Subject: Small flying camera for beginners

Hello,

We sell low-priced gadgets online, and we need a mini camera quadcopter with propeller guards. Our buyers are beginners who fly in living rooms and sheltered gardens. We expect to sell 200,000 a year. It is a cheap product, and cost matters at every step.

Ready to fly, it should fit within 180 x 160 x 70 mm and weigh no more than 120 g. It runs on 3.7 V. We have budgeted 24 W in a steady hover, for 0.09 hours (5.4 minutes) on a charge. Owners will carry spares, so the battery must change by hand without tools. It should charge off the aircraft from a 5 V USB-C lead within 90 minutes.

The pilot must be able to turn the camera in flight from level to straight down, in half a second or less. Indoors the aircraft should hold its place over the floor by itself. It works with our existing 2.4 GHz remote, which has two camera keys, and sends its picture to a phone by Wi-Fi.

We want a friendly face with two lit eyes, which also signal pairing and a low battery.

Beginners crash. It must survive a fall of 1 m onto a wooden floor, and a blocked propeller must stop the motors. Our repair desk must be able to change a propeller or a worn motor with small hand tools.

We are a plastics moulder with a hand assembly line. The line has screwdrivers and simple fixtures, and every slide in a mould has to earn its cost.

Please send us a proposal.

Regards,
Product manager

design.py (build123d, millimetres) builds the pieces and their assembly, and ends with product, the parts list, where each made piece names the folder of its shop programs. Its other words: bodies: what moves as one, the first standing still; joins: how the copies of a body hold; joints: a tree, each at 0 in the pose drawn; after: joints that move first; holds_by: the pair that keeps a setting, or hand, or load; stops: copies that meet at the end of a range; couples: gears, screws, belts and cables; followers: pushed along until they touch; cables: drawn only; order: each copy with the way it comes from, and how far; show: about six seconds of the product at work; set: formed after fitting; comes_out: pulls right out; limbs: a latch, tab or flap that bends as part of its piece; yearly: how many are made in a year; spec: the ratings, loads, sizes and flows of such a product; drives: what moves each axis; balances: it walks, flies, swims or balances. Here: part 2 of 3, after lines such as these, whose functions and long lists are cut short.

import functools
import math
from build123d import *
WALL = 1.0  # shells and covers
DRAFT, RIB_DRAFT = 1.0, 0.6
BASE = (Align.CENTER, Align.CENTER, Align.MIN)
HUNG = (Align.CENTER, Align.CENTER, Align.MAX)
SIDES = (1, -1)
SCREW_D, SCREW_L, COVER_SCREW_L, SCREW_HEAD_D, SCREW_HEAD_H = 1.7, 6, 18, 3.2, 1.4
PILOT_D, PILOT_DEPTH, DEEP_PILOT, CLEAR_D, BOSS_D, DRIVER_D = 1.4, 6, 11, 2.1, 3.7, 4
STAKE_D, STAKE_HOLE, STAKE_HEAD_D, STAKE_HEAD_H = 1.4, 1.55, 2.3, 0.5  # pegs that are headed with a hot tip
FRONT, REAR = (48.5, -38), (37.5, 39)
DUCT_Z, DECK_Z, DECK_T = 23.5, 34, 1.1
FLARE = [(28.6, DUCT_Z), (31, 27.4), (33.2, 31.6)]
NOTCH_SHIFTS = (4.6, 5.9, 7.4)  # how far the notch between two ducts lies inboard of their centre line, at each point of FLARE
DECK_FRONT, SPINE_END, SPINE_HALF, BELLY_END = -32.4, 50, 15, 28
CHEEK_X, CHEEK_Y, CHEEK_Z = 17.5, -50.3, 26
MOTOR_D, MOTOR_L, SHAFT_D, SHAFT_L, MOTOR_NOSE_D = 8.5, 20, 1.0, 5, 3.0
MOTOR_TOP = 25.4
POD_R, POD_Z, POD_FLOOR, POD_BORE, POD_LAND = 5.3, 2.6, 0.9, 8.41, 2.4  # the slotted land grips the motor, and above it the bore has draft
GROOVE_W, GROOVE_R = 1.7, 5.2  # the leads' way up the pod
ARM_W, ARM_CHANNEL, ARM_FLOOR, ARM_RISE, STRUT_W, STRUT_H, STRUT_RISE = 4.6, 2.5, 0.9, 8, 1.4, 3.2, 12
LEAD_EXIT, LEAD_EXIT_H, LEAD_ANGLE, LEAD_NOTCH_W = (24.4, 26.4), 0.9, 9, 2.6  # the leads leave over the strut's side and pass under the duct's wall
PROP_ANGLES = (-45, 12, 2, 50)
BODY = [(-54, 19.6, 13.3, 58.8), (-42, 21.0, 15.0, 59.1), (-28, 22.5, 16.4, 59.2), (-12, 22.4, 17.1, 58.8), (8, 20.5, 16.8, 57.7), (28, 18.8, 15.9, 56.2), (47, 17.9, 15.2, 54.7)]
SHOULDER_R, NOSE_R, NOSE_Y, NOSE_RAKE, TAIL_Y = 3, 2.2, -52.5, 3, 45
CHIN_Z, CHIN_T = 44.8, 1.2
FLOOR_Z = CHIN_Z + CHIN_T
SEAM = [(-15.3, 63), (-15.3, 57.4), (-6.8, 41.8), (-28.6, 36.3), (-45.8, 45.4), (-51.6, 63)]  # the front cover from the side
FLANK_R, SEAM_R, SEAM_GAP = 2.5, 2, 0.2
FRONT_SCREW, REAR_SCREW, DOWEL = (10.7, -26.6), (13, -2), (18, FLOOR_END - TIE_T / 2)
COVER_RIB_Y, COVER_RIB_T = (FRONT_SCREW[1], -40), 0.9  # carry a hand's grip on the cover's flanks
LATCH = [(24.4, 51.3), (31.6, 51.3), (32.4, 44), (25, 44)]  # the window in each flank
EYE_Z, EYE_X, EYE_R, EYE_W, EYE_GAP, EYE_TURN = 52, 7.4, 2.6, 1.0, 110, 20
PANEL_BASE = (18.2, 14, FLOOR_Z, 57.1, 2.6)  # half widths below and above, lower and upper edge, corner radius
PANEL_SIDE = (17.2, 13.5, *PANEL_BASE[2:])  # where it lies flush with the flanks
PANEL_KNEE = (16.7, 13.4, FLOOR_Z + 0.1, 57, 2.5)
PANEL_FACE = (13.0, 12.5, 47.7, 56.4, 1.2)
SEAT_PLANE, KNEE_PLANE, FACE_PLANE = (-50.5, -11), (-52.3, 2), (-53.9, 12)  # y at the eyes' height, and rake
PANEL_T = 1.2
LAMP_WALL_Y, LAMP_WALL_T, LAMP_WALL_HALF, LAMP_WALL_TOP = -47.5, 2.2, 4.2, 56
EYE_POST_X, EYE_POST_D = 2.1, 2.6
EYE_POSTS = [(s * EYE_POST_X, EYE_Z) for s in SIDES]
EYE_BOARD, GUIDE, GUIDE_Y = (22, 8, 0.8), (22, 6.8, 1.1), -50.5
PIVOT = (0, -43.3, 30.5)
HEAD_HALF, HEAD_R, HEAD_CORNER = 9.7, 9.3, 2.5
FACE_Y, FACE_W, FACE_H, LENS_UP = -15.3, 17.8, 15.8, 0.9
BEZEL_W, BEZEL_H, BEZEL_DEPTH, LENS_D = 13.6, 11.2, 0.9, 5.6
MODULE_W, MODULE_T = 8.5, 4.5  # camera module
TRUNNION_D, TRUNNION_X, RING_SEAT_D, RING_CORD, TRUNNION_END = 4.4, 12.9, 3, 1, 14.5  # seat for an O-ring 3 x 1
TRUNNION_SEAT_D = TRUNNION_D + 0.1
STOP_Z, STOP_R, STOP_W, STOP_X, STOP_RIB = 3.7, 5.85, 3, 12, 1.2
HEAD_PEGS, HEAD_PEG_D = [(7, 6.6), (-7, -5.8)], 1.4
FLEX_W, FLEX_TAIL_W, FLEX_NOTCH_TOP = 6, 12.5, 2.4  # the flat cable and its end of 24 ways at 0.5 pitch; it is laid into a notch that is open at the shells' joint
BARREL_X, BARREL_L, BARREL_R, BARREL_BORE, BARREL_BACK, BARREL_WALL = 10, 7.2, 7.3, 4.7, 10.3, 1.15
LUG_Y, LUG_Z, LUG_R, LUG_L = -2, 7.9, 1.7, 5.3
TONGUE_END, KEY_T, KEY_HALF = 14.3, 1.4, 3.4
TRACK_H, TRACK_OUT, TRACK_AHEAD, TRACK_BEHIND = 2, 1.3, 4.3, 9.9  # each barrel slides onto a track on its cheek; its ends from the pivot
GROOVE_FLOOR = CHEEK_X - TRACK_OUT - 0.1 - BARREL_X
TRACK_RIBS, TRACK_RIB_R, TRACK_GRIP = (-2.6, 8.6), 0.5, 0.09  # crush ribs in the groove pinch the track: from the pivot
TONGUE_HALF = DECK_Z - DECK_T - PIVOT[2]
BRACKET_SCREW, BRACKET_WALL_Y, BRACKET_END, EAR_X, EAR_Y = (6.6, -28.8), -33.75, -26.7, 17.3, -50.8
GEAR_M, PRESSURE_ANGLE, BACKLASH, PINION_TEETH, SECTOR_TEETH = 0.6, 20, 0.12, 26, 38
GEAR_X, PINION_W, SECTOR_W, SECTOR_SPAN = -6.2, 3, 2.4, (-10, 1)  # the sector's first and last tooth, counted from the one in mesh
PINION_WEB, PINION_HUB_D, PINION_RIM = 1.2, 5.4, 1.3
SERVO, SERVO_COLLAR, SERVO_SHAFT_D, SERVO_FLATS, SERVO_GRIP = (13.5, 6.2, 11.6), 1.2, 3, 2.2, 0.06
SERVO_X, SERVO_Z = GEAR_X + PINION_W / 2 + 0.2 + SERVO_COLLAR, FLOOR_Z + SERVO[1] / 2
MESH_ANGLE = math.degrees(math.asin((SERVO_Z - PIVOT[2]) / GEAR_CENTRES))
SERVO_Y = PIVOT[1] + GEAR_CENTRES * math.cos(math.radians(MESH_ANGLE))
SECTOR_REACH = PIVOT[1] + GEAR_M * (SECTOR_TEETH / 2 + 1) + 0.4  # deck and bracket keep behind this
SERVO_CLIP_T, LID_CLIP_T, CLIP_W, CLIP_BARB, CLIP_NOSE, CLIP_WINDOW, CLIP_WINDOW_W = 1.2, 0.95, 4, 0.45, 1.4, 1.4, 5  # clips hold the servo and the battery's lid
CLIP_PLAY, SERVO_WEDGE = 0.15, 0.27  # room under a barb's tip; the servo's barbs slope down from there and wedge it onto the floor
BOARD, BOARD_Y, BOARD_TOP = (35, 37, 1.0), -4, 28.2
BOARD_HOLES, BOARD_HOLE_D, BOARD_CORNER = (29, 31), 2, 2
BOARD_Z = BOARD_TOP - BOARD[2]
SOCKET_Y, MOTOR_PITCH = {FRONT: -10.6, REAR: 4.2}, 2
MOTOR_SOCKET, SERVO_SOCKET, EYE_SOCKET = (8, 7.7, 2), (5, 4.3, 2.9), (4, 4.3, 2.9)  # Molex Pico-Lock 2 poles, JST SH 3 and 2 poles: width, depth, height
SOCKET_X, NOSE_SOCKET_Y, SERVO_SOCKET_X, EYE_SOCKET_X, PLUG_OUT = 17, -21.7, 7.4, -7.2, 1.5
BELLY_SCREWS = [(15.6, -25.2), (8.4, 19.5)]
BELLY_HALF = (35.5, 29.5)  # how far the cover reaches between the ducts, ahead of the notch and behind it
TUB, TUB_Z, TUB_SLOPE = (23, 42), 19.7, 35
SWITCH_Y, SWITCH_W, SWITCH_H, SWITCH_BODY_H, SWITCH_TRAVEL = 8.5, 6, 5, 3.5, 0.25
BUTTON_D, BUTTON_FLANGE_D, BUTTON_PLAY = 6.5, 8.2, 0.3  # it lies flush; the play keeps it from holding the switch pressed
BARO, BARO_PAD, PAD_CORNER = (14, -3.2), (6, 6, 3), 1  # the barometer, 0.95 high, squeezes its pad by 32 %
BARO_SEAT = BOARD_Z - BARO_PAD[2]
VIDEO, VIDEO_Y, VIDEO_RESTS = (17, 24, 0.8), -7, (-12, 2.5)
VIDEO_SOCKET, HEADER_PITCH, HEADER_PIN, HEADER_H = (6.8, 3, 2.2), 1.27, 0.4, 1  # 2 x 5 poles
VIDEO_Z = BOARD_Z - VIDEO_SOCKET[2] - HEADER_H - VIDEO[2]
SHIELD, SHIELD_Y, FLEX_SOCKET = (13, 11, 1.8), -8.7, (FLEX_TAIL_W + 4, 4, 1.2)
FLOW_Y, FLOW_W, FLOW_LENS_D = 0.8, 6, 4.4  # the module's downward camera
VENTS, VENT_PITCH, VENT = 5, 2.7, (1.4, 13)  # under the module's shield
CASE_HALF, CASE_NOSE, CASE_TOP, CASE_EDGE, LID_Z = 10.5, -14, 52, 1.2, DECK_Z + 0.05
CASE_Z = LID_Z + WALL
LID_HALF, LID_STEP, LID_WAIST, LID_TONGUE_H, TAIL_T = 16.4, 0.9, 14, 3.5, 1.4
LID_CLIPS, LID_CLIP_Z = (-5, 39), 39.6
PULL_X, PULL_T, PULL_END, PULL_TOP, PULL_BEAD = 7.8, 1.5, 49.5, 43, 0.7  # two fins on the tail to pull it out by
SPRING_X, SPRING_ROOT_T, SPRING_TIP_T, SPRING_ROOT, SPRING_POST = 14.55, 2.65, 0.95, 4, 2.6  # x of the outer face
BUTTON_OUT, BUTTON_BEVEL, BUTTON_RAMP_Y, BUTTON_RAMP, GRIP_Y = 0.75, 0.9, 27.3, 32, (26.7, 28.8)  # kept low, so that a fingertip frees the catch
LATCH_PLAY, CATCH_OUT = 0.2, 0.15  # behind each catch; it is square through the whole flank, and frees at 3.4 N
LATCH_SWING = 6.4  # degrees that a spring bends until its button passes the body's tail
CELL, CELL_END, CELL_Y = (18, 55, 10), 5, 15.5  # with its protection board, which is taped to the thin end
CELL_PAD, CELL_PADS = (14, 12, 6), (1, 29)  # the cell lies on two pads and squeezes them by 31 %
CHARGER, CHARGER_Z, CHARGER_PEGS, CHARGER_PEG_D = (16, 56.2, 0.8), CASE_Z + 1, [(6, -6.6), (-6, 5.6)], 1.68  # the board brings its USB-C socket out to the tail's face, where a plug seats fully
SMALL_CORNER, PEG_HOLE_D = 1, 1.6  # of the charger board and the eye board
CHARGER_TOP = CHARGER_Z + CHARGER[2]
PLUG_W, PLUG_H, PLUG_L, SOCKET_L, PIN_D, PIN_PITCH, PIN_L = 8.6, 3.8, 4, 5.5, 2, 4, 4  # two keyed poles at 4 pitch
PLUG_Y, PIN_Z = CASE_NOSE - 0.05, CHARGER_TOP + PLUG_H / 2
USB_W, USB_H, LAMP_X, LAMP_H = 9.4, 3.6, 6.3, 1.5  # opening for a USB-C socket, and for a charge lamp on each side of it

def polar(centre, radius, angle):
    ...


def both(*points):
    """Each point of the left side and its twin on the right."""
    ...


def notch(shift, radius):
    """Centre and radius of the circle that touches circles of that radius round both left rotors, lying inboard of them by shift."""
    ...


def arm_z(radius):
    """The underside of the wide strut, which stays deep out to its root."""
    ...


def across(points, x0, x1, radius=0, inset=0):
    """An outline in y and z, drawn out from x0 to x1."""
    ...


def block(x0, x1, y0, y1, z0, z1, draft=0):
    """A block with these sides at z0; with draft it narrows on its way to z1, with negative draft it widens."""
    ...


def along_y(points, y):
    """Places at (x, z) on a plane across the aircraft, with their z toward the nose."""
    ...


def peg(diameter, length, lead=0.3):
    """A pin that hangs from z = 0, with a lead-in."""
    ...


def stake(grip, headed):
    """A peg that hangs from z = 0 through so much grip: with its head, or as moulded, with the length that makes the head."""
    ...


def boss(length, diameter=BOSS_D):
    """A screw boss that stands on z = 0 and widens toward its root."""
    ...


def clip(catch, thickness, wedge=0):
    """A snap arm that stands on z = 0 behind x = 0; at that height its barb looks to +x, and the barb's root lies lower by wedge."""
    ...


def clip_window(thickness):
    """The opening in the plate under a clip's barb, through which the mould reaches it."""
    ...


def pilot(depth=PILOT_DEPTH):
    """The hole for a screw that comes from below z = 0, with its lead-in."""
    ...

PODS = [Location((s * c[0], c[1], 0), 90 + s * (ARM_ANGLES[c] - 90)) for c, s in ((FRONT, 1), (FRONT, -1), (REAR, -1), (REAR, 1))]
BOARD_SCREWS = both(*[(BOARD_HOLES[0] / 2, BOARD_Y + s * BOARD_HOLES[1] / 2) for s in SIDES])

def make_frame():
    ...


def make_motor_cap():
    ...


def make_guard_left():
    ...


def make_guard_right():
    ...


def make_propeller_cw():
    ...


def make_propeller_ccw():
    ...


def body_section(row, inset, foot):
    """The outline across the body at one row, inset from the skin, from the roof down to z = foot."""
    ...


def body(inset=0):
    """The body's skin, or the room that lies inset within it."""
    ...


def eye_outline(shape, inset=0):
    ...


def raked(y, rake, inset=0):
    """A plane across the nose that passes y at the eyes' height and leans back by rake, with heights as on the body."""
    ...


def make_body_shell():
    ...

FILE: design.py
def make_front_cover():
    with BuildPart() as posts:
        for s in SIDES:
            for y in COVER_RIB_Y:
                add(block(s * FRONT_SCREW[0], s * 24, y - COVER_RIB_T / 2, y + COVER_RIB_T / 2, FLOOR_Z, 60, -RIB_DRAFT))
        with Locations(*both((*FRONT_SCREW, FLOOR_Z))):
            add(boss(15))
            add(pilot(DEEP_PILOT), mode=Mode.SUBTRACT)
        add(body(WALL / 2), mode=Mode.INTERSECT)
    with BuildPart() as cover:
        add(body())
        add(body(WALL), mode=Mode.SUBTRACT)
        add(across(SEAM, -30, 30, radius=SEAM_R, inset=SEAM_GAP), mode=Mode.INTERSECT)
        add(posts.part)
    return cover.part


def panel_hollow(inset=PANEL_T):
    with BuildPart() as hollow:
        loft([raked(*SEAT_PLANE) * eye_outline(PANEL_SIDE, inset), raked(*FACE_PLANE, inset) * eye_outline(PANEL_FACE, inset * 0.75)])
    return hollow.part


def eye_arcs(width):
    with BuildSketch() as arcs:
        with Locations((EYE_X, EYE_Z)):
            Circle(EYE_R + width / 2)
            Circle(EYE_R - width / 2, mode=Mode.SUBTRACT)
        eye, spread = (EYE_X, EYE_Z), EYE_GAP / 2 - (width - EYE_W) * 10
        Polygon(eye, polar(eye, 9, 90 + EYE_TURN - spread), polar(eye, 9, 90 + EYE_TURN + spread), align=None, mode=Mode.SUBTRACT)
        mirror(about=Plane.YZ)
    return arcs.sketch


def make_eye_panel(headed=True):
    shoulder = GUIDE_Y - GUIDE[2]
    with BuildPart() as panel:
        loft([raked(*plane) * eye_outline(shape) for plane, shape in ((SEAT_PLANE, PANEL_BASE), (KNEE_PLANE, PANEL_KNEE), (FACE_PLANE, PANEL_FACE))], ruled=True)
        low, high, z0, z1, _ = PANEL_SIDE
        with BuildSketch(Plane.XZ):
            Polygon((-low - 0.3, z0 - 1), (low + 0.3, z0 - 1), (high - 0.3, z1 + 1), (0.3 - high, z1 + 1), align=None)
        extrude(amount=60, mode=Mode.INTERSECT)
        add(panel_hollow(), mode=Mode.SUBTRACT)
        extrude(Plane.XZ.offset(-GUIDE_Y) * eye_arcs(EYE_W + 0.2), amount=6, mode=Mode.SUBTRACT)
        with Locations(*along_y(EYE_POSTS, shoulder)):  # posts and pegs
            Cylinder(EYE_POST_D / 2, shoulder - FACE_PLANE[0] - PANEL_T / 2, align=BASE)
            add(stake(LAMP_WALL_Y + LAMP_WALL_T - shoulder, headed))
    return panel.part


def make_light_guide():
    """Carries the light of two LEDs to the arcs of the eyes."""
    with BuildPart() as guide:
        extrude(Plane.XZ.offset(-GUIDE_Y) * eye_arcs(EYE_W), amount=6)
        split(bisect_by=raked(*FACE_PLANE), keep=Keep.BOTTOM)
        with BuildSketch(Plane.XZ.offset(-GUIDE_Y)):
            with Locations((0, EYE_Z)):
                RectangleRounded(*GUIDE[:2], 1.5)
        extrude(amount=GUIDE[2])
        with BuildSketch(Plane.XZ.offset(-GUIDE_Y)):  # bears on the eye board
            with Locations((0, EYE_Z)):
                SlotCenterToCenter(2 * EYE_POST_X, STAKE_HOLE + 2.2)
        extrude(amount=GUIDE_Y - LAMP_WALL_Y + EYE_BOARD[2])
        with Locations(*along_y(EYE_POSTS, LAMP_WALL_Y)):
            Cylinder(STAKE_HOLE / 2, LAMP_WALL_Y - FACE_PLANE[0], align=BASE, mode=Mode.SUBTRACT)
    return guide.part


# ---------------------------------------------------------------- camera

LENS_WALL_Y = FACE_Y + BEZEL_DEPTH + WALL  # the camera module bears here


def head_front(inset):
    with BuildPart() as part:
        with BuildSketch(Plane.XZ):
            RectangleRounded(2 * (HEAD_HALF - inset), 2 * (HEAD_R - inset), HEAD_CORNER - inset)
        with BuildSketch(Plane.XZ.offset(-FACE_Y - (BEZEL_DEPTH + WALL) * inset / WALL)):
            with Locations((0, LENS_UP)):
                RectangleRounded(FACE_W - 2 * inset, FACE_H - 2 * inset, HEAD_CORNER - inset)
        loft(ruled=True)
    return part.part


def head_rear(inset):
    with BuildPart() as part:
        with BuildSketch(Plane.XZ) as section:
            Polygon((-HEAD_HALF + inset, 0), (HEAD_HALF - inset, 0), (HEAD_HALF - inset - 0.2, HEAD_R - inset), (-HEAD_HALF + inset + 0.2, HEAD_R - inset), align=None)
            fillet(section.vertices().group_by(Axis.Y)[-1], HEAD_CORNER - inset)
        revolve(axis=Axis((0, 0, 0), (-1, 0, 0)), revolution_arc=180)
    return part.part


def head_pads(end):
    """Pads round the two pegs that run out into the walls, from the joint of the shells to y = end."""
    (x0, z0), (x1, z1), half = *HEAD_PEGS, HEAD_PEG_D / 2 + WALL
    with BuildPart() as pads:
        with Locations(Rotation(90, 0, 0)):
            add(block(x0 - half, HEAD_HALF, z0 - half, HEAD_R, 0, -end, -DRAFT))
            add(block(-HEAD_HALF, x1 + half, -HEAD_R, z1 + half, 0, -end, -DRAFT))
    return pads.part


def make_camera_front_shell():
    with BuildPart() as bosses:
        add(head_pads(LENS_WALL_Y - 0.3))
        with BuildSketch(Plane.XZ.offset(-LENS_WALL_Y)):  # the module's pocket
            with Locations((0, LENS_UP)):
                Rectangle(MODULE_W + 2.2, MODULE_W + 2.2)
        extrude(amount=-2.8)
        add(head_front(WALL / 2), mode=Mode.INTERSECT)
    with BuildPart() as front:
        add(head_front(0))
        fillet(front.faces().sort_by(Axis.Y)[0].edges(), 0.4)
        add(head_front(WALL), mode=Mode.SUBTRACT)
        add(bosses.part)
        with BuildSketch(Plane.XZ.offset(-FACE_Y)):  # the bevelled bezel
            with Locations((0, LENS_UP)):
                RectangleRounded(FACE_W - 1.6, FACE_H - 1.6, HEAD_CORNER - 0.7)
        with BuildSketch(Plane.XZ.offset(-FACE_Y - BEZEL_DEPTH)):
            with Locations((0, LENS_UP)):
                RectangleRounded(BEZEL_W, BEZEL_H, 1.2)
        loft(ruled=True, mode=Mode.SUBTRACT)
        with Locations(Location((0, LENS_WALL_Y, LENS_UP), (-90, 0, 0))):
            half = MODULE_W / 2 + 0.1
            add(block(-half, half, -half, half, 0, -LENS_WALL_Y, -DRAFT), mode=Mode.SUBTRACT)
        with Locations(*along_y([(0, LENS_UP)], LENS_WALL_Y)):
            Cylinder(LENS_D / 2 + 0.1, WALL, align=BASE, mode=Mode.SUBTRACT)
        with Locations(*along_y(HEAD_PEGS, 0)):
            Cone(HEAD_PEG_D / 2 + 0.1, HEAD_PEG_D / 2, 8, align=BASE, mode=Mode.SUBTRACT)
        Cylinder(TRUNNION_SEAT_D / 2, 2 * TRUNNION_X, rotation=(0, 90, 0), mode=Mode.SUBTRACT)
    return front.part


def gear(teeth, first, last):
    """A wheel's root circle with its involute teeth first to last; tooth 0 points to +x."""
    pitch = GEAR_M * teeth / 2
    root, base = pitch - 1.25 * GEAR_M, pitch * math.cos(math.radians(PRESSURE_ANGLE))

    def involute(radius):
        angle = math.acos(min(base / radius, 1))
        return math.tan(angle) - angle

    flanks = [[polar((0, 0), r, s * math.degrees((math.pi * GEAR_M - BACKLASH) / 4 / pitch + involute(pitch) - involute(r))) for r in (root - 0.05, pitch, pitch + GEAR_M)] for s in SIDES]
    with BuildSketch() as tooth:
        with BuildLine():
            for points in flanks:
                ThreePointArc(*points)
            for k in (0, -1):
                Line(flanks[0][k], flanks[1][k])
        make_face()
    with BuildSketch() as wheel:
        Circle(root)
        with Locations(*[Location((0, 0), k * 360 / teeth) for k in range(first, last + 1)]):
            add(tooth.sketch)
    return wheel.sketch


def sector():
    """The teeth on the back of the head."""
    first, last = [(k + s * 0.38) * 360 / SECTOR_TEETH for k, s in zip(SECTOR_SPAN, (-1, 1))]
    with BuildPart() as teeth:
        with BuildSketch(Plane.YZ.offset(GEAR_X).rotated((MESH_ANGLE, 0, 0))):
            add(gear(SECTOR_TEETH, *SECTOR_SPAN))
            Polygon((0, 0), *[polar((0, 0), 2 * HEAD_R, angle) for angle in (first, (first + last) / 2, last)], align=None, mode=Mode.INTERSECT)
            Circle(HEAD_R - WALL / 2, mode=Mode.SUBTRACT)
        extrude(amount=SECTOR_W / 2, both=True)
    return teeth.part


def servo_shaft(grip=0):
    with BuildSketch() as section:
        Circle((SERVO_SHAFT_D - grip) / 2)
        Rectangle(SERVO_SHAFT_D, SERVO_FLATS - grip, mode=Mode.INTERSECT)
    return section.sketch


def make_tilt_pinion():
    """Its bore has the two flats of the servo's shaft."""
    with BuildPart() as pinion:
        extrude(gear(PINION_TEETH, 1, PINION_TEETH), amount=PINION_W)
        with BuildSketch(Plane.XZ):  # cored to a web
            hub, rim = PINION_HUB_D / 2, GEAR_M * (PINION_TEETH / 2 - 1.25) - PINION_RIM
            Polygon((hub, 0), (rim, 0), (rim - 0.1, PINION_W - PINION_WEB), (hub + 0.1, PINION_W - PINION_WEB), align=None)
        revolve(axis=Axis.Z, mode=Mode.SUBTRACT)
        extrude(servo_shaft(SERVO_GRIP), amount=PINION_W, mode=Mode.SUBTRACT)
        Cone(SERVO_SHAFT_D / 2 + 0.3, SERVO_FLATS / 2 - 0.1, 0.8, align=BASE, mode=Mode.SUBTRACT)
    return pinion.part


def make_camera_rear_shell():
    root = HEAD_HALF - WALL + 0.1
    with BuildPart() as bosses:
        add(head_pads(HEAD_R))
        add(head_rear(WALL / 2), mode=Mode.INTERSECT)
    with BuildPart() as rear:
        add(head_rear(0))
        add(head_rear(WALL), mode=Mode.SUBTRACT)
        add(bosses.part)
        with Locations(*[Location((x, 0, z), (-90, 0, 0)) for x, z in HEAD_PEGS]):
            add(peg(HEAD_PEG_D, 3))
        for s in SIDES:  # trunnions, each with a seat for its friction ring
            with BuildSketch():
                Polygon(*[(s * x, y) for x, y in [(root, 0), (TRUNNION_END, 0), (TRUNNION_END, RING_SEAT_D / 2 - 0.3), (TRUNNION_END - 0.3, RING_SEAT_D / 2), (TRUNNION_X, RING_SEAT_D / 2),
                                                  (TRUNNION_X, TRUNNION_D / 2), (root, TRUNNION_D / 2)][::s]], align=None)
            revolve(axis=Axis.X)
        with BuildSketch(Plane.YZ.offset(HEAD_HALF - WALL / 2)):  # stop lug
            with Locations((0, STOP_Z)):
                Rectangle(STOP_W, STOP_R, align=Align.MIN)
            Circle(STOP_R, mode=Mode.INTERSECT)
        extrude(amount=STOP_X - HEAD_HALF + WALL / 2)
        add(sector())
        add(block(-FLEX_W / 2 - 0.3, FLEX_W / 2 + 0.3, 0, HEAD_R, -HEAD_R, FLEX_NOTCH_TOP), mode=Mode.SUBTRACT)  # the flat cable lies still in this notch while the head tilts
    return rear.part


def barrel_outline(inset=0):
    with BuildSketch() as outline:
        Circle(BARREL_R - inset)
        Rectangle(BARREL_BACK - inset, 2 * (BARREL_R - inset), align=(Align.MIN, Align.CENTER))
        fillet(outline.vertices().group_by(Axis.X)[-1], 2.5 - inset)
    return outline.sketch


def make_camera_barrel():
    """Its open side lies on z = 0, its tongue points to +x."""
    groove = TRACK_H / 2 + 0.12
    with BuildPart() as barrel:
        extrude(barrel_outline(), amount=BARREL_L, taper=DRAFT)
        fillet(barrel.faces().sort_by(Axis.Z)[-1].edges(), 0.6)
        with Locations(*[(LUG_Y, s * LUG_Z) for s in SIDES]):
            Cone(LUG_R, LUG_R - 0.1, LUG_L, align=BASE)
        with BuildSketch():  # tongue and key
            with Locations((BARREL_BACK - 0.5, 0)):
                Rectangle(TONGUE_END - BARREL_BACK, 2 * TONGUE_HALF, align=(Align.MIN, Align.CENTER))
        extrude(amount=GROOVE_FLOOR - 0.1, taper=0.6)
        with BuildSketch():
            with Locations((TONGUE_END - KEY_T / 2, 0)):
                Rectangle(KEY_T, 2 * KEY_HALF)
        extrude(amount=GROOVE_FLOOR - 0.1, taper=0.6)
        with BuildPart(mode=Mode.SUBTRACT):  # the hollow, less the hub, two stop ribs and the groove's back
            extrude(barrel_outline(BARREL_WALL), amount=BARREL_L - BARREL_WALL, taper=DRAFT)
            add(boss(BARREL_L, BARREL_BORE + 2 * BARREL_WALL), mode=Mode.SUBTRACT)
            add(block(STOP_W, STOP_W + STOP_RIB, 0.8, BARREL_R, 0, BARREL_L, -RIB_DRAFT), mode=Mode.SUBTRACT)
            add(block(-BARREL_R, -2.8, -STOP_RIB, 0, 0, BARREL_L, -RIB_DRAFT), mode=Mode.SUBTRACT)
            add(block(-BARREL_R, BARREL_BACK, -groove - WALL, groove + WALL, GROOVE_FLOOR - WALL, BARREL_L, -RIB_DRAFT), mode=Mode.SUBTRACT)
        add(block(-TRACK_AHEAD - 0.05, TONGUE_END, -groove, groove, GROOVE_FLOOR, BARREL_L, -DRAFT), mode=Mode.SUBTRACT)  # groove for the track
        with Locations(*[(x, s * (TRACK_H / 2 - TRACK_GRIP / 2 + TRACK_RIB_R), GROOVE_FLOOR) for x in TRACK_RIBS for s in SIDES]):
            Cylinder(TRACK_RIB_R, BARREL_L - GROOVE_FLOOR, align=BASE)
        add(block(BARREL_BACK, TONGUE_END - KEY_T, BARREL_WALL - TONGUE_HALF, TONGUE_HALF - BARREL_WALL, 0, GROOVE_FLOOR - 1.2, RIB_DRAFT), mode=Mode.SUBTRACT)
        Cylinder(BARREL_BORE / 2, GROOVE_FLOOR - WALL, align=BASE, mode=Mode.SUBTRACT)
        Cone(BARREL_BORE / 2 + 0.25, BARREL_BORE / 2, 0.5, align=BASE, mode=Mode.SUBTRACT)
    return barrel.part


def make_camera_bracket():
    floor, top = CHEEK_Z - WALL, CHIN_Z - 0.3
    with BuildPart() as bracket:
        with BuildSketch(Plane.XY.offset(floor)):
            Polygon((0, BRACKET_WALL_Y), (BARREL_X - 0.2, BRACKET_WALL_Y), (BARREL_X - 0.2, BRACKET_WALL_Y + 0.9), (EAR_X, BRACKET_WALL_Y + 0.9), (EAR_X, EAR_Y), (26, EAR_Y),
                    (26, BRACKET_END - 0.4), (BARREL_X, BRACKET_END - 0.4), (BARREL_X - 1, BRACKET_END), (0, BRACKET_END), align=None)
            with Locations(BRACKET_SCREW):
                Circle(CLEAR_D / 2, mode=Mode.SUBTRACT)
            with Locations(FRONT_SCREW):
                Circle(DRIVER_D / 2, mode=Mode.SUBTRACT)
        extrude(amount=WALL)
        with Locations((*FRONT, floor)):  # clears the duct's flare
            Cone(FLARE[1][0] - 1.2, FLARE[1][0] - 0.75, WALL, align=BASE, mode=Mode.SUBTRACT)
        add(block(BARREL_X - 1.1, BARREL_X + GROOVE_FLOOR, BRACKET_WALL_Y + 1.1, PIVOT[1] + TONGUE_END - KEY_T - 0.05, CHEEK_Z, PIVOT[2] - TONGUE_HALF))  # bears on the barrel's tongue and locks its key
        mirror(about=Plane.YZ)
        with BuildSketch(Plane.XY.offset(CHEEK_Z)):  # screen behind the head, beside the flat cable
            with Locations((FLEX_W / 2 + 0.5, BRACKET_WALL_Y)):
                Rectangle(BARREL_X - 0.7 - FLEX_W / 2, 1.4, align=Align.MIN)
        extrude(amount=top - CHEEK_Z, taper=RIB_DRAFT)
        add(block(GEAR_X - SECTOR_W / 2 - 0.6, GEAR_X + SECTOR_W / 2 + 0.6, BRACKET_WALL_Y, SECTOR_REACH, floor, CHEEK_Z), mode=Mode.SUBTRACT)  # room for the head's teeth
    return bracket.part


# ---------------------------------------------------------------- belly and battery


def tub(inset):
    with BuildPart() as part:
        with BuildSketch(Plane((0, BOARD_Y, DUCT_Z - WALL + inset), x_dir=(1, 0, 0), z_dir=(0, 0, -1))):
            RectangleRounded(TUB[0] - inset, TUB[1] - inset, 5 - inset)
        extrude(amount=DUCT_Z - WALL - TUB_Z, taper=TUB_SLOPE)
    return part.part


def make_belly_cover():
    with BuildPart() as belly:
        with BuildSketch(Plane.XY.offset(DUCT_Z)) as outline:
            ahead, behind = BELLY_HALF
            Polygon((0, DECK_FRONT), (ahead, DECK_FRONT), (ahead, 0), (behind, 0), (behind, BELLY_END), (0, BELLY_END), align=None)
            with Locations(FRONT, REAR):
                Circle(FLARE[0][0] - 0.6, mode=Mode.SUBTRACT)
            centre, radius = notch(NOTCH_SHIFTS[0], FLARE[0][0] - 0.3)
            with Locations(centre):
                Circle(radius, mode=Mode.SUBTRACT)
            mirror(about=Plane.YZ)
        extrude(amount=-WALL)
        add(tub(0))
        add(tub(WALL), mode=Mode.SUBTRACT)
        add(block(-CHEEK_X, CHEEK_X, DECK_FRONT, DECK_FRONT + WALL, DUCT_Z, CHEEK_Z - WALL - 0.1))  # lip under the camera bracket
        with BuildSketch(Plane.XY.offset(DUCT_Z)):  # ribs under the barometer's pad
            with Locations(BARO), GridLocations(2.4, 0, 3, 1):
                Rectangle(WALL, BARO_PAD[1])
        extrude(amount=BARO_SEAT - DUCT_Z)
        with BuildSketch(Plane.XY.offset(TUB_Z + WALL)):  # posts keep the video module in its socket
            with Locations(*both(*[(VIDEO[0] / 2 - 0.9, y) for y in VIDEO_RESTS])):
                Rectangle(WALL, 3)
        extrude(amount=VIDEO_Z - TUB_Z - WALL)
        with BuildSketch(Plane.XY.offset(TUB_Z)):
            with Locations(*both(*BELLY_SCREWS)):
                Circle(CLEAR_D / 2)
            with Locations((0, FLOW_Y)):
                Circle(FLOW_LENS_D / 2 + 0.3)
            with Locations((0, SWITCH_Y)):
                Circle(BUTTON_D / 2 + 0.12)
            with Locations((0, SHIELD_Y - 1)), GridLocations(VENT_PITCH, 0, VENTS, 1):
                SlotOverall(VENT[1], VENT[0], rotation=90)
        extrude(amount=DUCT_Z - TUB_Z, mode=Mode.SUBTRACT)
    return belly.part


def make_power_button():
    """Its flange lies on z = 0."""
    with BuildPart() as button:
        Cylinder(BUTTON_FLANGE_D / 2, BOARD_Z - SWITCH_H - BUTTON_PLAY - TUB_Z - WALL, align=BASE)
        add(peg(BUTTON_D, WALL))
    return button.part


def case_body(inset):
    with BuildPart() as part:
        with BuildSketch(Plane.XY.offset(CASE_Z)):
            with Locations((0, CASE_NOSE + inset)):
                RectangleRounded(2 * (CASE_HALF - inset), TAIL_Y - 0.2 - CASE_NOSE - 2 * inset, 1.6 - inset, align=(Align.CENTER, Align.MIN))
        extrude(amount=CASE_TOP - CASE_Z - inset, taper=0.7)
        fillet(part.faces().sort_by(Axis.Z)[-1].edges(), CASE_EDGE - inset * 0.8)  # leads the nose in
    return part.part


def case_notches():
    """Openings for the power socket in front, and for the USB-C socket and the charge lamps behind."""
    with BuildPart() as ways:
        for y, width, height in ((CASE_NOSE, PLUG_W + 0.3, PLUG_H + 0.1), (TAIL_Y, USB_W, USB_H), (TAIL_Y, 2 * LAMP_X + 1.8, LAMP_H)):
            with BuildSketch(Plane.XZ.offset(-y)):
                Polygon((-width / 2 - 0.2, CASE_Z), (width / 2 + 0.2, CASE_Z), (width / 2, CHARGER_TOP + height), (-width / 2, CHARGER_TOP + height), align=None)
            extrude(amount=2, both=True)
    return ways.part


def case_windows(side, reach=CASE_HALF):
    """The lid's clips catch in these, and are pushed in through them to open the case."""
    with BuildPart() as windows:
        for y in LID_CLIPS:
            add(block(side * (CASE_HALF - WALL - 0.3), side * reach, y - CLIP_W / 2 - 0.3, y + CLIP_W / 2 + 0.3, LID_CLIP_Z - CLIP_PLAY, LID_CLIP_Z + CLIP_NOSE + 0.2))
    return windows.part

def latch_button():
    """The left button, from its spring out through the flank: a ramp in front, a bevel round two grip pockets, a square catch behind."""
    (_, top), (rear_top, _), (rear_bottom, bottom), _ = LATCH
    _, low, high, roof = BODY[5]
    slant, depth = rear_bottom - rear_top, 3.2

    def outline(out):
        """So far out of the flank."""
        front, grow = BUTTON_RAMP_Y - (BUTTON_OUT - out) / math.tan(math.radians(BUTTON_RAMP)), BUTTON_OUT - out - BUTTON_BEVEL - 0.2
        back = CATCH_OUT - out - LATCH_PLAY
        corners = [(front, top + grow), (rear_top + back, top + grow), (rear_bottom + back, bottom - grow), (front + slant, bottom - grow)]
        return Face(Wire.make_polygon([(low - (low - high) * (z - DECK_Z) / (roof - DECK_Z) + out, y, z) for y, z in corners]))

    with BuildPart() as button:
        loft([outline(-depth), outline(BUTTON_OUT)], ruled=True)
        add(across([(20, top), *[(y + 0.2 - LATCH_PLAY, z) for y, z in LATCH[1:3]], (20, bottom)], SPRING_X - 0.5, 20, radius=0.9, inset=0.2), mode=Mode.INTERSECT)
        for y in GRIP_Y:
            add(across([(y, top - 1.6), (y + 1.15, top - 1.6), (y + 1.55, bottom + 1.5), (y + 0.4, bottom + 1.5)], SPRING_X + 1.1, 20), mode=Mode.SUBTRACT)
    return button.part


def make_battery_case():
    top, bottom = LATCH[0][1] - 0.1, LATCH[-1][1] + 0.1
    with BuildPart() as latch:
        with BuildSketch(Plane.XY.offset(bottom)):
            root, tip = SPRING_ROOT - 1, LATCH[2][0] - LATCH_PLAY - 0.1
            Polygon((SPRING_X - SPRING_ROOT_T, root), (SPRING_X, root), (SPRING_X, tip), (SPRING_X - SPRING_TIP_T, tip), align=None)
        extrude(amount=top - bottom, taper=0.6)
        add(block(CASE_HALF - 0.9, SPRING_X + 0.15, SPRING_ROOT - SPRING_POST, SPRING_ROOT, CASE_Z, CASE_TOP - 0.3, RIB_DRAFT))  # root of the spring
        add(latch_button())
        add(block(PULL_X, PULL_X + PULL_T, TAIL_Y - 0.8, PULL_END - 0.5, CASE_Z, PULL_TOP, RIB_DRAFT))  # fin with a bead
        add(block(PULL_X, PULL_X + PULL_T + PULL_BEAD, PULL_END - 1.4, PULL_END, CASE_Z, PULL_TOP, RIB_DRAFT))
        mirror(about=Plane.YZ)
    with BuildPart() as tail:  # closes the body's tail
        extrude(Plane.XZ.offset(-TAIL_Y - 1) * body_section(BODY[-1], WALL + 0.15, CASE_Z), amount=4)
        add(across([(TAIL_Y - TAIL_T, CASE_Z), (TAIL_Y, CASE_Z), (TAIL_Y - 0.2, 55), (TAIL_Y - TAIL_T + 0.2, 55)], -20, 20), mode=Mode.INTERSECT)
    with BuildPart() as case:
        add(case_body(0))
        add(tail.part)
        add(latch.part)
        add(case_body(WALL), mode=Mode.SUBTRACT)
        add(case_notches(), mode=Mode.SUBTRACT)
        for s in SIDES:
            add(case_windows(s), mode=Mode.SUBTRACT)
    return case.part


LID_CLIP_PLACES = [Location((s * (CASE_HALF - WALL - 0.1), y, CASE_Z), 90 - 90 * s) for y in LID_CLIPS for s in SIDES]


def make_battery_lid():
    with BuildPart() as lid:
        with BuildSketch(Plane.XY.offset(LID_Z)) as outline:
            wide = SPRING_X + 0.3
            Polygon((0, CASE_NOSE), (CASE_HALF, CASE_NOSE), (CASE_HALF, LID_STEP), (wide, LID_STEP), (wide, LID_WAIST - 4), (LID_HALF, LID_WAIST), (LID_HALF, TAIL_Y), (0, TAIL_Y), align=None)
            fillet([v for v in outline.vertices() if v.X > 0], 1.6)
            mirror(about=Plane.YZ)
        extrude(amount=WALL)
        with Locations(*LID_CLIP_PLACES):
            add(clip(LID_CLIP_Z - CASE_Z, LID_CLIP_T))
            add(clip_window(WALL), mode=Mode.SUBTRACT)
        for s in SIDES:  # tongues locate it in the case and stiffen it between the clips
            add(block(s * (CASE_HALF - WALL - 1.1), s * (CASE_HALF - WALL - 0.1), LID_CLIPS[0] + CLIP_W / 2 + 1.2, LID_CLIPS[1] - CLIP_W / 2 - 1.2, CASE_Z, CASE_Z + LID_TONGUE_H, RIB_DRAFT))
        with Locations(*[(0, y + s * CELL_PAD[1] / 3, CASE_Z) for y in CELL_PADS for s in SIDES]):  # ribs carry the board under the cell's pads
            Box(CELL_PAD[0], WALL, CHARGER_Z - CASE_Z, align=BASE)
        with Locations(*[(x, CELL_Y + y, CASE_Z) for x, y in CHARGER_PEGS]):
            Cylinder(1.4, CHARGER_Z - CASE_Z, align=BASE)
        with Locations(*[Location((x, CELL_Y + y, CHARGER_Z), (180, 0, 0)) for x, y in CHARGER_PEGS]):
            add(peg(CHARGER_PEG_D, CHARGER[2] + 0.6))
    return lid.part


# ---------------------------------------------------------------- boards and pads


def bare_board(size, corner, holes, diameter):
    with BuildPart() as board:
        with BuildSketch():
            RectangleRounded(*size[:2], corner)
            with Locations(*holes):
                Circle(diameter / 2, mode=Mode.SUBTRACT)
        extrude(amount=size[2])
    return board.part


def make_flight_board():
    return bare_board(BOARD, BOARD_CORNER, [(x, y - BOARD_Y) for x, y in BOARD_SCREWS], BOARD_HOLE_D)


def make_eye_board():
    return bare_board(EYE_BOARD, SMALL_CORNER, both((EYE_POST_X, 0)), PEG_HOLE_D)


def make_charger_board():
    return bare_board(CHARGER, SMALL_CORNER, CHARGER_PEGS, PEG_HOLE_D)


def pad(size):
    with BuildPart() as foam:
        with BuildSketch():
            RectangleRounded(*size[:2], PAD_CORNER)
        extrude(amount=size[2])
    return foam.part


def make_cell_pad():
    return pad(CELL_PAD)


def make_barometer_pad():
    return pad(BARO_PAD)


# ---------------------------------------------------------------- bought parts


def make_motor_can():
    with BuildPart() as can:
        Cylinder(MOTOR_D / 2, MOTOR_L, align=HUNG)
        fillet(can.edges().group_by(Axis.Z)[-1], 0.4)
        Cylinder(MOTOR_NOSE_D / 2, 0.5, align=BASE)
        with Locations((0, 0, -MOTOR_L)):
            Cylinder(MOTOR_D / 2 - 0.5, 0.8, mode=Mode.SUBTRACT)  # the rear cap lies inside the rim
        with Locations((0, 0, 0.5)):
            Hole(SHAFT_D / 2 + 0.03, MOTOR_L - 1.5)
    return can.part


def make_motor_shaft():
    with BuildPart() as shaft:
        with Locations((0, 0, SHAFT_L)):
            Cylinder(SHAFT_D / 2, SHAFT_L + MOTOR_L - 3, align=HUNG)
        chamfer(shaft.edges().group_by(Axis.Z)[-1], 0.1)
    return shaft.part


def tapping_screw(length):
    with BuildPart() as screw:
        with BuildSketch(Plane.XZ):
            Polygon((0, -length), (0.15, -length), (SCREW_D / 2, 0.8 * SCREW_D - length), (SCREW_D / 2, 0), (SCREW_HEAD_D / 2, 0), (SCREW_HEAD_D / 2, 0.8), (1.1, SCREW_HEAD_H), (0, SCREW_HEAD_H), align=None)
        revolve(axis=Axis.Z)
        with BuildSketch(Plane.XY.offset(SCREW_HEAD_H)):
            Rectangle(1.7, 0.4)
            Rectangle(0.4, 1.7)
        extrude(amount=-0.8, mode=Mode.SUBTRACT)
    return screw.part


def make_screw():
    return tapping_screw(SCREW_L)


def make_cover_screw():
    return tapping_screw(COVER_SCREW_L)


def make_friction_ring():
    with BuildPart() as ring:
        Torus((RING_SEAT_D + RING_CORD) / 2, RING_CORD / 2)
    return ring.part


def make_camera_module():
    """Its shoulder lies on z = 0 and it looks to +z."""
    with BuildPart() as module:
        Box(MODULE_W, MODULE_W, MODULE_T, align=HUNG)
        Cylinder(LENS_D / 2, WALL, align=BASE)
        with Locations((0, 0, WALL)):
            Cylinder(LENS_D / 2 - 0.7, 0.6, align=HUNG, mode=Mode.SUBTRACT)
    return module.part


def make_camera_lens():
    with BuildPart() as lens:
        with Locations((0, 0, WALL - 0.6)):
            Cylinder(LENS_D / 2 - 0.7, 0.9, align=BASE)
        fillet(lens.edges().sort_by(Axis.Z)[-1], 0.5)
    return lens.part


def header_pins(play=0):
    with BuildSketch() as pins:
        with GridLocations(HEADER_PITCH, HEADER_PITCH, 5, 2):
            Rectangle(HEADER_PIN + play, HEADER_PIN + play)
    return pins.sketch


def make_video_module():
    """Its header stands on top; the radio's shield, the downward camera and the socket of the flat cable hang below."""
    with BuildPart() as module:
        Box(*VIDEO, align=BASE)
        with Locations((0, 0, VIDEO[2])):
            Box(*VIDEO_SOCKET[:2], HEADER_H, align=BASE)
        extrude(header_pins(), amount=VIDEO[2] + HEADER_H + VIDEO_SOCKET[2] - 0.4)
        with Locations((0, SHIELD_Y - VIDEO_Y)):
            Box(*SHIELD, align=HUNG)
        with Locations((0, FLOW_Y - VIDEO_Y)):
            Box(FLOW_W, FLOW_W, VIDEO_Z - TUB_Z - WALL - 0.2, align=HUNG)
            Cylinder(FLOW_LENS_D / 2, VIDEO_Z - TUB_Z - 0.2, align=HUNG)
        with Locations((0, (FLEX_SOCKET[1] - VIDEO[1]) / 2)):
            Box(*FLEX_SOCKET, align=HUNG)
        add(block(-FLEX_TAIL_W / 2 - 0.05, FLEX_TAIL_W / 2 + 0.05, -VIDEO[1] / 2, 2.5 - VIDEO[1] / 2, -0.8, -0.4), mode=Mode.SUBTRACT)
    return module.part


def make_servo_case():
    """Its shaft comes out of z = 0, and its long side lies along +x."""
    with BuildPart() as case:
        with Locations(((SERVO[0] - SERVO[1]) / 2, 0)):
            Box(*SERVO, align=HUNG)
        fillet(case.edges().filter_by(Axis.Z), 0.2)
        Cylinder(SERVO[1] / 2 - 0.3, SERVO_COLLAR, align=BASE)
        with Locations((0, 0, SERVO_COLLAR)):
            Hole(SERVO_SHAFT_D / 2 + 0.03, 4)
    return case.part


def make_servo_output():
    with BuildPart() as output:
        with Locations((0, 0, SERVO_COLLAR + 0.2)):
            Cylinder(SERVO_SHAFT_D / 2, 4, align=HUNG)
        extrude(servo_shaft(), amount=SERVO_COLLAR + 0.2 + PINION_W)
    return output.part


def make_cell():
    with BuildPart() as cell:
        Box(*CELL, align=BASE)
        fillet(cell.edges().filter_by(Axis.Y), 1.8)
        with Locations((0, -CELL[1] / 2, 0)):  # the taped protection board is thinner than the cell
            Box(CELL[0], CELL_END, 3, align=(Align.CENTER, Align.MIN, Align.MIN), mode=Mode.SUBTRACT)
    return cell.part


def make_battery_socket():
    """Its mouth lies on y = 0, its foot on z = 0."""
    with BuildPart() as socket:
        Box(PLUG_W, SOCKET_L, PLUG_H, align=(Align.CENTER, Align.MIN, Align.MIN))
        chamfer(socket.edges().filter_by(Axis.Y).group_by(Axis.Z)[-1], 0.8)
        with Locations(*along_y(both((PIN_PITCH / 2, PLUG_H / 2)), 0)):
            Cylinder(PIN_D / 2 + 0.03, PIN_L + 0.5, align=HUNG, mode=Mode.SUBTRACT)
            Cone(PIN_D / 2, PIN_D / 2 + 0.5, 0.9, align=HUNG, mode=Mode.SUBTRACT)
    return socket.part


def make_battery_plug():
    """A right-angle plug: it stands on the flight board, at z = 0, and its pins look to +y."""
    with BuildPart() as plug:
        add(block(-PLUG_W / 2, PLUG_W / 2, -PLUG_L, 0, 0, PIN_Z + PLUG_H / 2 - BOARD_TOP))
        chamfer(plug.faces().sort_by(Axis.Z)[-1].edges(), 0.5)
        with Locations(*along_y(both((PIN_PITCH / 2, PIN_Z - BOARD_TOP)), 0)):
            add(peg(PIN_D, PIN_L, 0.5))
    return plug.part


def socket(size):
    """A socket that lies on a board: its mouth is on y = 0, with a keyway in its roof."""
    width, depth, height = size
    with BuildPart() as part:
        add(block(-width / 2, width / 2, 0, depth, 0, height))
        add(block(-width / 2 + 0.5, width / 2 - 0.5, 0, depth * 0.65, 0.5, height - 0.5), mode=Mode.SUBTRACT)
        add(block(-0.5, 0.5, 0, depth * 0.5, height - 0.5, height), mode=Mode.SUBTRACT)
    return part.part


def plug(size):
    width, depth, height = size
    with BuildPart() as part:
        add(block(-width / 2 + 0.49, width / 2 - 0.49, -PLUG_OUT, depth * 0.65, 0.5, height - 0.5))
        add(block(-0.4, 0.4, -PLUG_OUT, depth * 0.45, height - 0.5, height - 0.1))
    return part.part


def make_motor_socket():
    return socket(MOTOR_SOCKET)


def make_motor_plug():
    return plug(MOTOR_SOCKET)


def make_video_socket():
    with BuildPart() as part:
        Box(*VIDEO_SOCKET, align=HUNG)
        extrude(header_pins(-0.02), amount=-VIDEO_SOCKET[2], mode=Mode.SUBTRACT)
    return part.part


def make_servo_socket():
    return socket(SERVO_SOCKET)


def make_servo_plug():
    return plug(SERVO_SOCKET)


def make_eye_socket():
    return socket(EYE_SOCKET)


def make_eye_plug():
    return plug(EYE_SOCKET)


def make_switch_body():
    with BuildPart() as switch:
        Box(SWITCH_W, SWITCH_W, SWITCH_BODY_H, align=BASE)
        with GridLocations(7.5, 4.5, 2, 2):
            Box(1.5, 0.7, 0.3, align=BASE)
        with Locations((0, 0, SWITCH_BODY_H)):
            Cylinder(1.85, 1.3, align=HUNG, mode=Mode.SUBTRACT)
    return switch.part


def make_switch_plunger():
    with BuildPart() as plunger:
        with Locations((0, 0, SWITCH_H)):
            Cylinder(1.75, SWITCH_H - SWITCH_BODY_H + 0.8, align=HUNG)
        chamfer(plunger.faces().sort_by(Axis.Z)[-1].edges(), 0.15)
    return plunger.part


# ---------------------------------------------------------------- assembly

UP = (180, 0, 0)  # screws and the flight board face down
SCREWS = {
    "bracket": both((*BRACKET_SCREW, CHEEK_Z - WALL)),
    "board": [(*p, BOARD_Z) for p in BOARD_SCREWS],
    "belly": both(*[(*p, DUCT_Z - WALL) for p in BELLY_SCREWS]),
}
AXES = [(p.position.X, p.position.Y) for p in PODS]  # front left, front right, rear right, rear left
MOTOR_SOCKETS = [Plane((s * SOCKET_X, SOCKET_Y[c], BOARD_Z), x_dir=(0, -s, 0), z_dir=(0, 0, -1)).location for c, s in ((FRONT, 1), (FRONT, -1), (REAR, -1), (REAR, 1))]
SERVO_PORT, EYE_PORT = [Location((x, NOSE_SOCKET_Y, BOARD_Z), (0, 180, 0)) for x in (SERVO_SOCKET_X, EYE_SOCKET_X)]
SERVO_PLACE = Plane((SERVO_X, SERVO_Y, SERVO_Z), x_dir=(0, 1, 0), z_dir=(-1, 0, 0)).location
OUTPUT_PLACE = SERVO_PLACE * Rotation(0, 0, 180 - MESH_ANGLE + 180 / PINION_TEETH)  # a gap of the pinion faces the head's pivot
CELL_Z = CASE_TOP - WALL - CELL[2]

if __name__ == "__main__":
    can, shaft, cap, screw = make_motor_can(), make_motor_shaft(), make_motor_cap(), make_screw()
    cw, ccw, barrel, ring = make_propeller_cw(), make_propeller_ccw(), make_camera_barrel(), make_friction_ring()
    motor_socket, motor_plug = make_motor_socket(), make_motor_plug()
    cell_pad, cover_screw, head = make_cell_pad(), make_cover_screw(), Location(PIVOT)
    camera = head * Location((0, LENS_WALL_Y, LENS_UP), (90, 0, 0))
    assembly = Compound(children=[
        Location() * make_frame(),  # Frame-1
        *[Location((*p, MOTOR_TOP)) * can for p in AXES],  # Motor can
        *[Location((*p, MOTOR_TOP)) * shaft for p in AXES],  # Motor shaft
        *[place * cap for place in PODS],  # Motor cap
        *[Location((*AXES[k], 0), PROP_ANGLES[k]) * cw for k in (0, 2)],  # Propeller CW
        *[Location((*AXES[k], 0), PROP_ANGLES[k]) * ccw for k in (1, 3)],  # Propeller CCW
        Location() * make_guard_left(),  # Guard left-1
        Location() * make_guard_right(),  # Guard right-1
        Location() * make_body_shell(),  # Body shell-1
        Location() * make_front_cover(),  # Front cover-1
        Location() * make_eye_panel(),  # Eye panel-1
        Location() * make_light_guide(),  # Light guide-1
        Location((0, LAMP_WALL_Y, EYE_Z), (90, 0, 0)) * make_eye_board(),  # Eye board-1
        SERVO_PLACE * make_servo_case(),  # Servo case-1
        OUTPUT_PLACE * make_servo_output(),  # Servo output-1
        OUTPUT_PLACE * Location((0, 0, SERVO_COLLAR + 0.2)) * make_tilt_pinion(),  # Tilt pinion-1
        head * make_camera_front_shell(),  # Camera front shell-1
        head * make_camera_rear_shell(),  # Camera rear shell-1
        camera * make_camera_module(),  # Camera module-1
        camera * make_camera_lens(),  # Camera lens-1
        *[head * Location((s * (TRUNNION_X + RING_CORD / 2), 0, 0), (0, 90, 0)) * ring for s in SIDES],  # Friction ring
        *[head * Plane((s * BARREL_X, 0, 0), x_dir=(0, 1, 0), z_dir=(s, 0, 0)).location * barrel for s in SIDES],  # Camera barrel
        Location() * make_camera_bracket(),  # Camera bracket-1
        Location((0, BOARD_Y, BOARD_TOP), UP) * make_flight_board(),  # Flight board-1
        *[place * motor_socket for place in MOTOR_SOCKETS],  # Motor socket
        *[place * motor_plug for place in MOTOR_SOCKETS],  # Motor plug
        Location((0, VIDEO_Y, BOARD_Z)) * make_video_socket(),  # Video socket-1
        Location((0, VIDEO_Y, VIDEO_Z)) * make_video_module(),  # Video module-1
        SERVO_PORT * make_servo_socket(),  # Servo socket-1
        SERVO_PORT * make_servo_plug(),  # Servo plug-1
        EYE_PORT * make_eye_socket(),  # Eye socket-1
        EYE_PORT * make_eye_plug(),  # Eye plug-1
        Location((0, SWITCH_Y, BOARD_Z), UP) * make_switch_body(),  # Switch body-1
        Location((0, SWITCH_Y, BOARD_Z), UP) * make_switch_plunger(),  # Switch plunger-1
        Location((0, SWITCH_Y, TUB_Z + WALL)) * make_power_button(),  # Power button-1
        Location((*BARO, BARO_SEAT)) * make_barometer_pad(),  # Barometer pad-1
        Location() * make_belly_cover(),  # Belly cover-1
        Location((0, PLUG_Y, BOARD_TOP)) * make_battery_plug(),  # Battery plug-1
        Location() * make_battery_case(),  # Battery case-1
        Location() * make_battery_lid(),  # Battery lid-1
        Location((0, CELL_Y, CHARGER_Z)) * make_charger_board(),  # Charger board-1
        Location((0, PLUG_Y, CHARGER_TOP)) * make_battery_socket(),  # Battery socket-1
        Location((0, CELL_Y, CELL_Z)) * make_cell(),  # Cell-1
        *[Location((0, y, CHARGER_TOP)) * cell_pad for y in CELL_PADS],  # Cell pad
        *[Location(p, UP) * screw for group in SCREWS.values() for p in group],  # Screw
        *[Location(p, UP) * cover_screw for p in both(*[(*p, DECK_Z - DECK_T) for p in (FRONT_SCREW, REAR_SCREW)])],  # Cover screw
    ])

GREY, BLACK = "#b9babc plastic", "#1b1b1d plastic"


def made(name, material, finish):
    return {"folder": name.lower().replace(" ", "_"), "material": material, "finish": finish}


def copies(name, first=1, last=4):
    return [f"{name}-{k}" for k in range(first, last + 1)]


def put(names, way=None, travel=20):
    names = [names] if isinstance(names, str) else names
    return {"put": names, "from": way, "travel": travel} if way else {"put": names}


def cable(d, colour, *points, body="frame"):
    return {"d": d, "finish": f"{colour} plastic", "through": [[p[2] if len(p) > 2 else body, list(p[0]), list(p[1])] for p in points]}


def motor_lead(k, pole):
    """From the motor's rear cap up the pod, along the wide strut, over its side and under the duct's wall to its plug; pole 1 is plus."""
    pod, side, lift = PODS[k], 1 if AXES[k][0] > 0 else -1, ARM_FLOOR + 0.45
    slope, y = (1, 0, math.tan(math.radians(ARM_RISE))), 0.42 * pole
    way = [((-1.6, y, MOTOR_TOP - MOTOR_L + 0.4), DOWN), ((2.6, y, POD_Z + POD_FLOOR + 0.45), (1, 0, 0)), ((GROOVE_R - 0.45, y, 6), ABOVE), ((GROOVE_R - 0.45, y, 18.5), ABOVE),
           ((9, y, arm_z(9) + lift + 1), slope), ((21, y, arm_z(21) + lift + 1.5), slope), ((sum(LEAD_EXIT) / 2 - y, 1.8, MOTOR_TOP - LEAD_EXIT_H / 2), (0.3, 1, 0)),
           ((*polar((0, y), 29, LEAD_ANGLE), DUCT_Z + 1), (1, 0.15, 0))]
    way = [((pod * Location((p[0], side * p[1], p[2]))).position, Vector(d[0], side * d[1], d[2]).rotate(Axis.Z, pod.orientation.Z)) for p, d in way]
    entry = (MOTOR_SOCKETS[k] * Location((pole * MOTOR_PITCH / 2, -PLUG_OUT, MOTOR_SOCKET[2] / 2))).position
    colours = ("black", "white") if k % 2 == 0 else ("blue", "red")
    return cable(0.8, colours[pole > 0], *way, (entry, (-side, 0, 0)))


def nose_lead(colour, socket_x, pin, *start):
    """Down behind the floor and through the deck to a plug at the front of the flight board; pin counts from the plug's middle."""
    x = math.copysign(2, socket_x) + pin * 0.7
    return cable(0.6, colour, *start, ((x, -20.5, 45), DOWN), ((x, -24.4, 33.5), DOWN), ((socket_x + pin, -25.2, 28), DOWN), ((socket_x + pin, NOSE_SOCKET_Y - PLUG_OUT, BOARD_Z - EYE_SOCKET[2] / 2), BEHIND))


ABOVE, DOWN, AHEAD, BEHIND = [0, 0, 1], [0, 0, -1], [0, -1, 0], [0, 1, 0]
ROTORS = ["front left rotor", "front right rotor", "rear right rotor", "rear left rotor"]
PROPELLERS = ["Propeller CW-1", "Propeller CCW-1", "Propeller CW-2", "Propeller CCW-2"]
TURNS = (-1, 1, -1, 1)
MOTOR = "coreless motor 8.5 x 20, shaft 1, 3.7 V, 50000 rpm"
CAMERA = "camera module 720p, 8.5 x 8.5, 3.3 V 0.2 W, with flat cable of 24 ways"
TILT_SERVO = "micro servo 1.7 g, 3.7 V 0.25 A, 12 mN m, 180 degrees"
SWITCH = "tactile switch 6 x 6 x 5, surface mount, 1.6 N"
product = {
    "name": "V8 ducted mini camera quadcopter",
    "yearly": 200000,
    "pieces": {
        **{n: made(n, "PP", GREY) for n in ("Frame", "Motor cap", "Guard left", "Guard right")},
        **{n: made(n, "PP", BLACK) for n in ("Propeller CW", "Propeller CCW")},
        **{n: made(n, "ABS", GREY) for n in ("Body shell", "Front cover", "Belly cover", "Power button", "Battery case", "Battery lid")},
        **{n: made(n, "ABS", BLACK) for n in ("Camera front shell", "Camera rear shell", "Camera barrel", "Camera bracket")},
        "Tilt pinion": made("Tilt pinion", "acetal (POM)", BLACK),
        "Eye panel": {**made("Eye panel", "PC", "#303134 plastic"), "set": True},
        "Light guide": made("Light guide", "PC", "white plastic"),
        **{n: made(n, "FR4", "green") for n in ("Flight board", "Eye board", "Charger board")},
        **{n: made(n, "foam", "black foam") for n in ("Cell pad", "Barometer pad")},
        "Motor can": {"bought": MOTOR, "material": "steel, nickel plated", "finish": "nickel", "grams": 4.8},
        "Motor shaft": {"bought": MOTOR, "material": "stainless steel", "finish": "steel", "grams": 0.18},
        "Servo case": {"bought": TILT_SERVO, "material": "plastic", "finish": "black plastic", "grams": 1.65},
        "Servo output": {"bought": TILT_SERVO, "material": "pom", "finish": "white plastic", "grams": 0.05},
        "Camera module": {"bought": CAMERA, "material": "plastic", "finish": "#3a3d40 plastic", "grams": 0.45},
        "Camera lens": {"bought": CAMERA, "material": "glass", "finish": "#56676c plastic", "grams": 0.03},
        "Video module": {"bought": "Wi-Fi video module 2.4 GHz with optical flow camera, header 2 x 5, 3.7 V 1.1 W", "material": "FR4", "finish": "#14301f plastic", "grams": 2.1},
        "Cell": {"bought": "lithium polymer pouch cell 101852, 3.7 V 0.7 Ah, 35C, with 20 A protection board and thermistor", "material": "cell in aluminium foil", "finish": "aluminium", "grams": 19},
        "Battery plug": {"bought": "battery connector plug, right-angle, 2 keyed poles of 2 mm, pitch 4, 25 A", "material": "PA6", "finish": "white plastic", "grams": 0.9},
        "Battery socket": {"bought": "battery connector socket, 2 keyed poles of 2 mm, pitch 4, 25 A", "material": "PA6", "finish": "white plastic", "grams": 0.5},
        "Video socket": {"bought": "socket strip 2 x 5, pitch 1.27, surface mount, 1 A", "material": "PA6", "finish": "black plastic", "grams": 0.1},
        "Switch body": {"bought": SWITCH, "material": "pa6", "finish": "black plastic", "grams": 0.25},
        "Switch plunger": {"bought": SWITCH, "material": "pom", "finish": "grey plastic", "grams": 0.034},
        **{f"{use} {half}": {"bought": f"{kind} {half}", "material": "PA6", "finish": "white plastic", "grams": grams}
           for use, kind, grams in (("Motor", "Molex Pico-Lock 2.0, 2 poles 6.5 A", 0.12), ("Servo", "JST SH 3 poles 1 A", 0.04), ("Eye", "JST SH 2 poles 1 A", 0.03)) for half in ("socket", "plug")},
        "Friction ring": {"bought": "ORING 3x1"},
        "Screw": {"bought": f"TAPPING {SCREW_D}x{SCREW_L}"},
        "Cover screw": {"bought": f"TAPPING {SCREW_D}x{COVER_SCREW_L}"},
    },
    "bodies": {
        "frame": ["Frame-1"],
        **{rotor: [shaft, prop] for rotor, shaft, prop in zip(ROTORS, copies("Motor shaft"), PROPELLERS)},
        "camera": ["Camera front shell-1", "Camera rear shell-1", "Camera module-1", "Camera lens-1", *copies("Friction ring", 1, 2)],
        "pinion": ["Servo output-1", "Tilt pinion-1"],
        "battery": ["Battery case-1", "Battery lid-1", "Charger board-1", "Battery socket-1", "Cell-1", *copies("Cell pad", 1, 2)],
        "button": ["Power button-1"],
        "plunger": ["Switch plunger-1"],
    },
    "joins": [
        *[[can, "Frame-1", "press"] for can in copies("Motor can")],
        *[[cap, "Frame-1", "snap"] for cap in copies("Motor cap")],
        *[[prop, shaft, "press"] for prop, shaft in zip(PROPELLERS, copies("Motor shaft"))],
        *[[guard, "Frame-1", how] for guard in ("Guard left-1", "Guard right-1") for how in ("snap", "press")],
        ["Eye panel-1", "Body shell-1", "stake"], ["Servo case-1", "Body shell-1", "snap"], ["Tilt pinion-1", "Servo output-1", "press"],
        # The foam pads are self-adhesive, the camera's shells are solvent cemented, and the camera module is taped in
        ["Camera front shell-1", "Camera rear shell-1", "glue"], ["Camera module-1", "Camera front shell-1", "glue"], ["Barometer pad-1", "Belly cover-1", "glue"],
        *[[pad, part, "glue"] for pad in copies("Cell pad", 1, 2) for part in ("Charger board-1", "Cell-1")],
        *[[part, "Flight board-1", "solder"] for part in (*copies("Motor socket"), "Video socket-1", "Servo socket-1", "Eye socket-1", "Switch body-1", "Battery plug-1")],
        *[[f"{use} plug-{k}", f"{use} socket-{k}", "press"] for use, count in (("Motor", 4), ("Servo", 1), ("Eye", 1)) for k in range(1, count + 1)],
        ["Video module-1", "Video socket-1", "press"],
        ["Battery lid-1", "Battery case-1", "snap"], ["Battery lid-1", "Charger board-1", "press"], ["Battery socket-1", "Charger board-1", "solder"],
    ],
    "joints": [
        *[{"name": rotor, "type": "hinge", "on": "frame", "moves": rotor, "at": [*p, MOTOR_TOP], "axis": ABOVE} for rotor, p in zip(ROTORS, AXES)],
        # The remote's two camera keys work the tilt; two greased O-rings, squeezed by 15 %, damp the play of trunnions and teeth
        {"name": "camera tilt", "type": "hinge", "on": "frame", "moves": "camera", "at": PIVOT, "axis": [1, 0, 0], "range": [0, 90]},
        {"name": "tilt servo", "type": "hinge", "on": "frame", "moves": "pinion", "at": [GEAR_X, SERVO_Y, SERVO_Z], "axis": [1, 0, 0]},
        {"name": "battery", "type": "slide", "on": "frame", "moves": "battery", "at": [0, CELL_Y, CASE_Z], "axis": BEHIND, "range": [0, 65], "comes_out": True,
         "after": {"left latch": LATCH_SWING, "right latch": LATCH_SWING}, "holds_by": ["Battery case-1", "Body shell-1"]},
        {"name": "power button", "type": "slide", "on": "frame", "moves": "button", "at": [0, SWITCH_Y, TUB_Z], "axis": ABOVE, "range": [0, BUTTON_PLAY + SWITCH_TRAVEL]},
        {"name": "switch", "type": "slide", "on": "frame", "moves": "plunger", "at": [0, SWITCH_Y, BOARD_Z - SWITCH_H], "axis": ABOVE, "range": [0, SWITCH_TRAVEL]},
    ],
    "couples": [{"follows": "tilt servo", "drive": "camera tilt", "ratio": -SECTOR_TEETH / PINION_TEETH, "between": ["Tilt pinion-1", "Camera rear shell-1"]}],
    "followers": [{"joint": "switch", "between": ["Switch plunger-1", "Power button-1"], "toward": -1}],
    "limbs": [{"name": f"{side} latch", "of": "Battery case-1", "box": [[min(s * (CASE_HALF + 0.8), s * 19), SPRING_ROOT + 0.1, LATCH[-1][1] - 0.5], [max(s * (CASE_HALF + 0.8), s * 19), LATCH[2][0] + 1, LATCH[0][1] + 0.5]],
               "at": [s * (SPRING_X - SPRING_ROOT_T / 2), SPRING_ROOT, LATCH[0][1]], "axis": [0, 0, s], "range": [0, LATCH_SWING]} for side, s in (("left", 1), ("right", -1))],
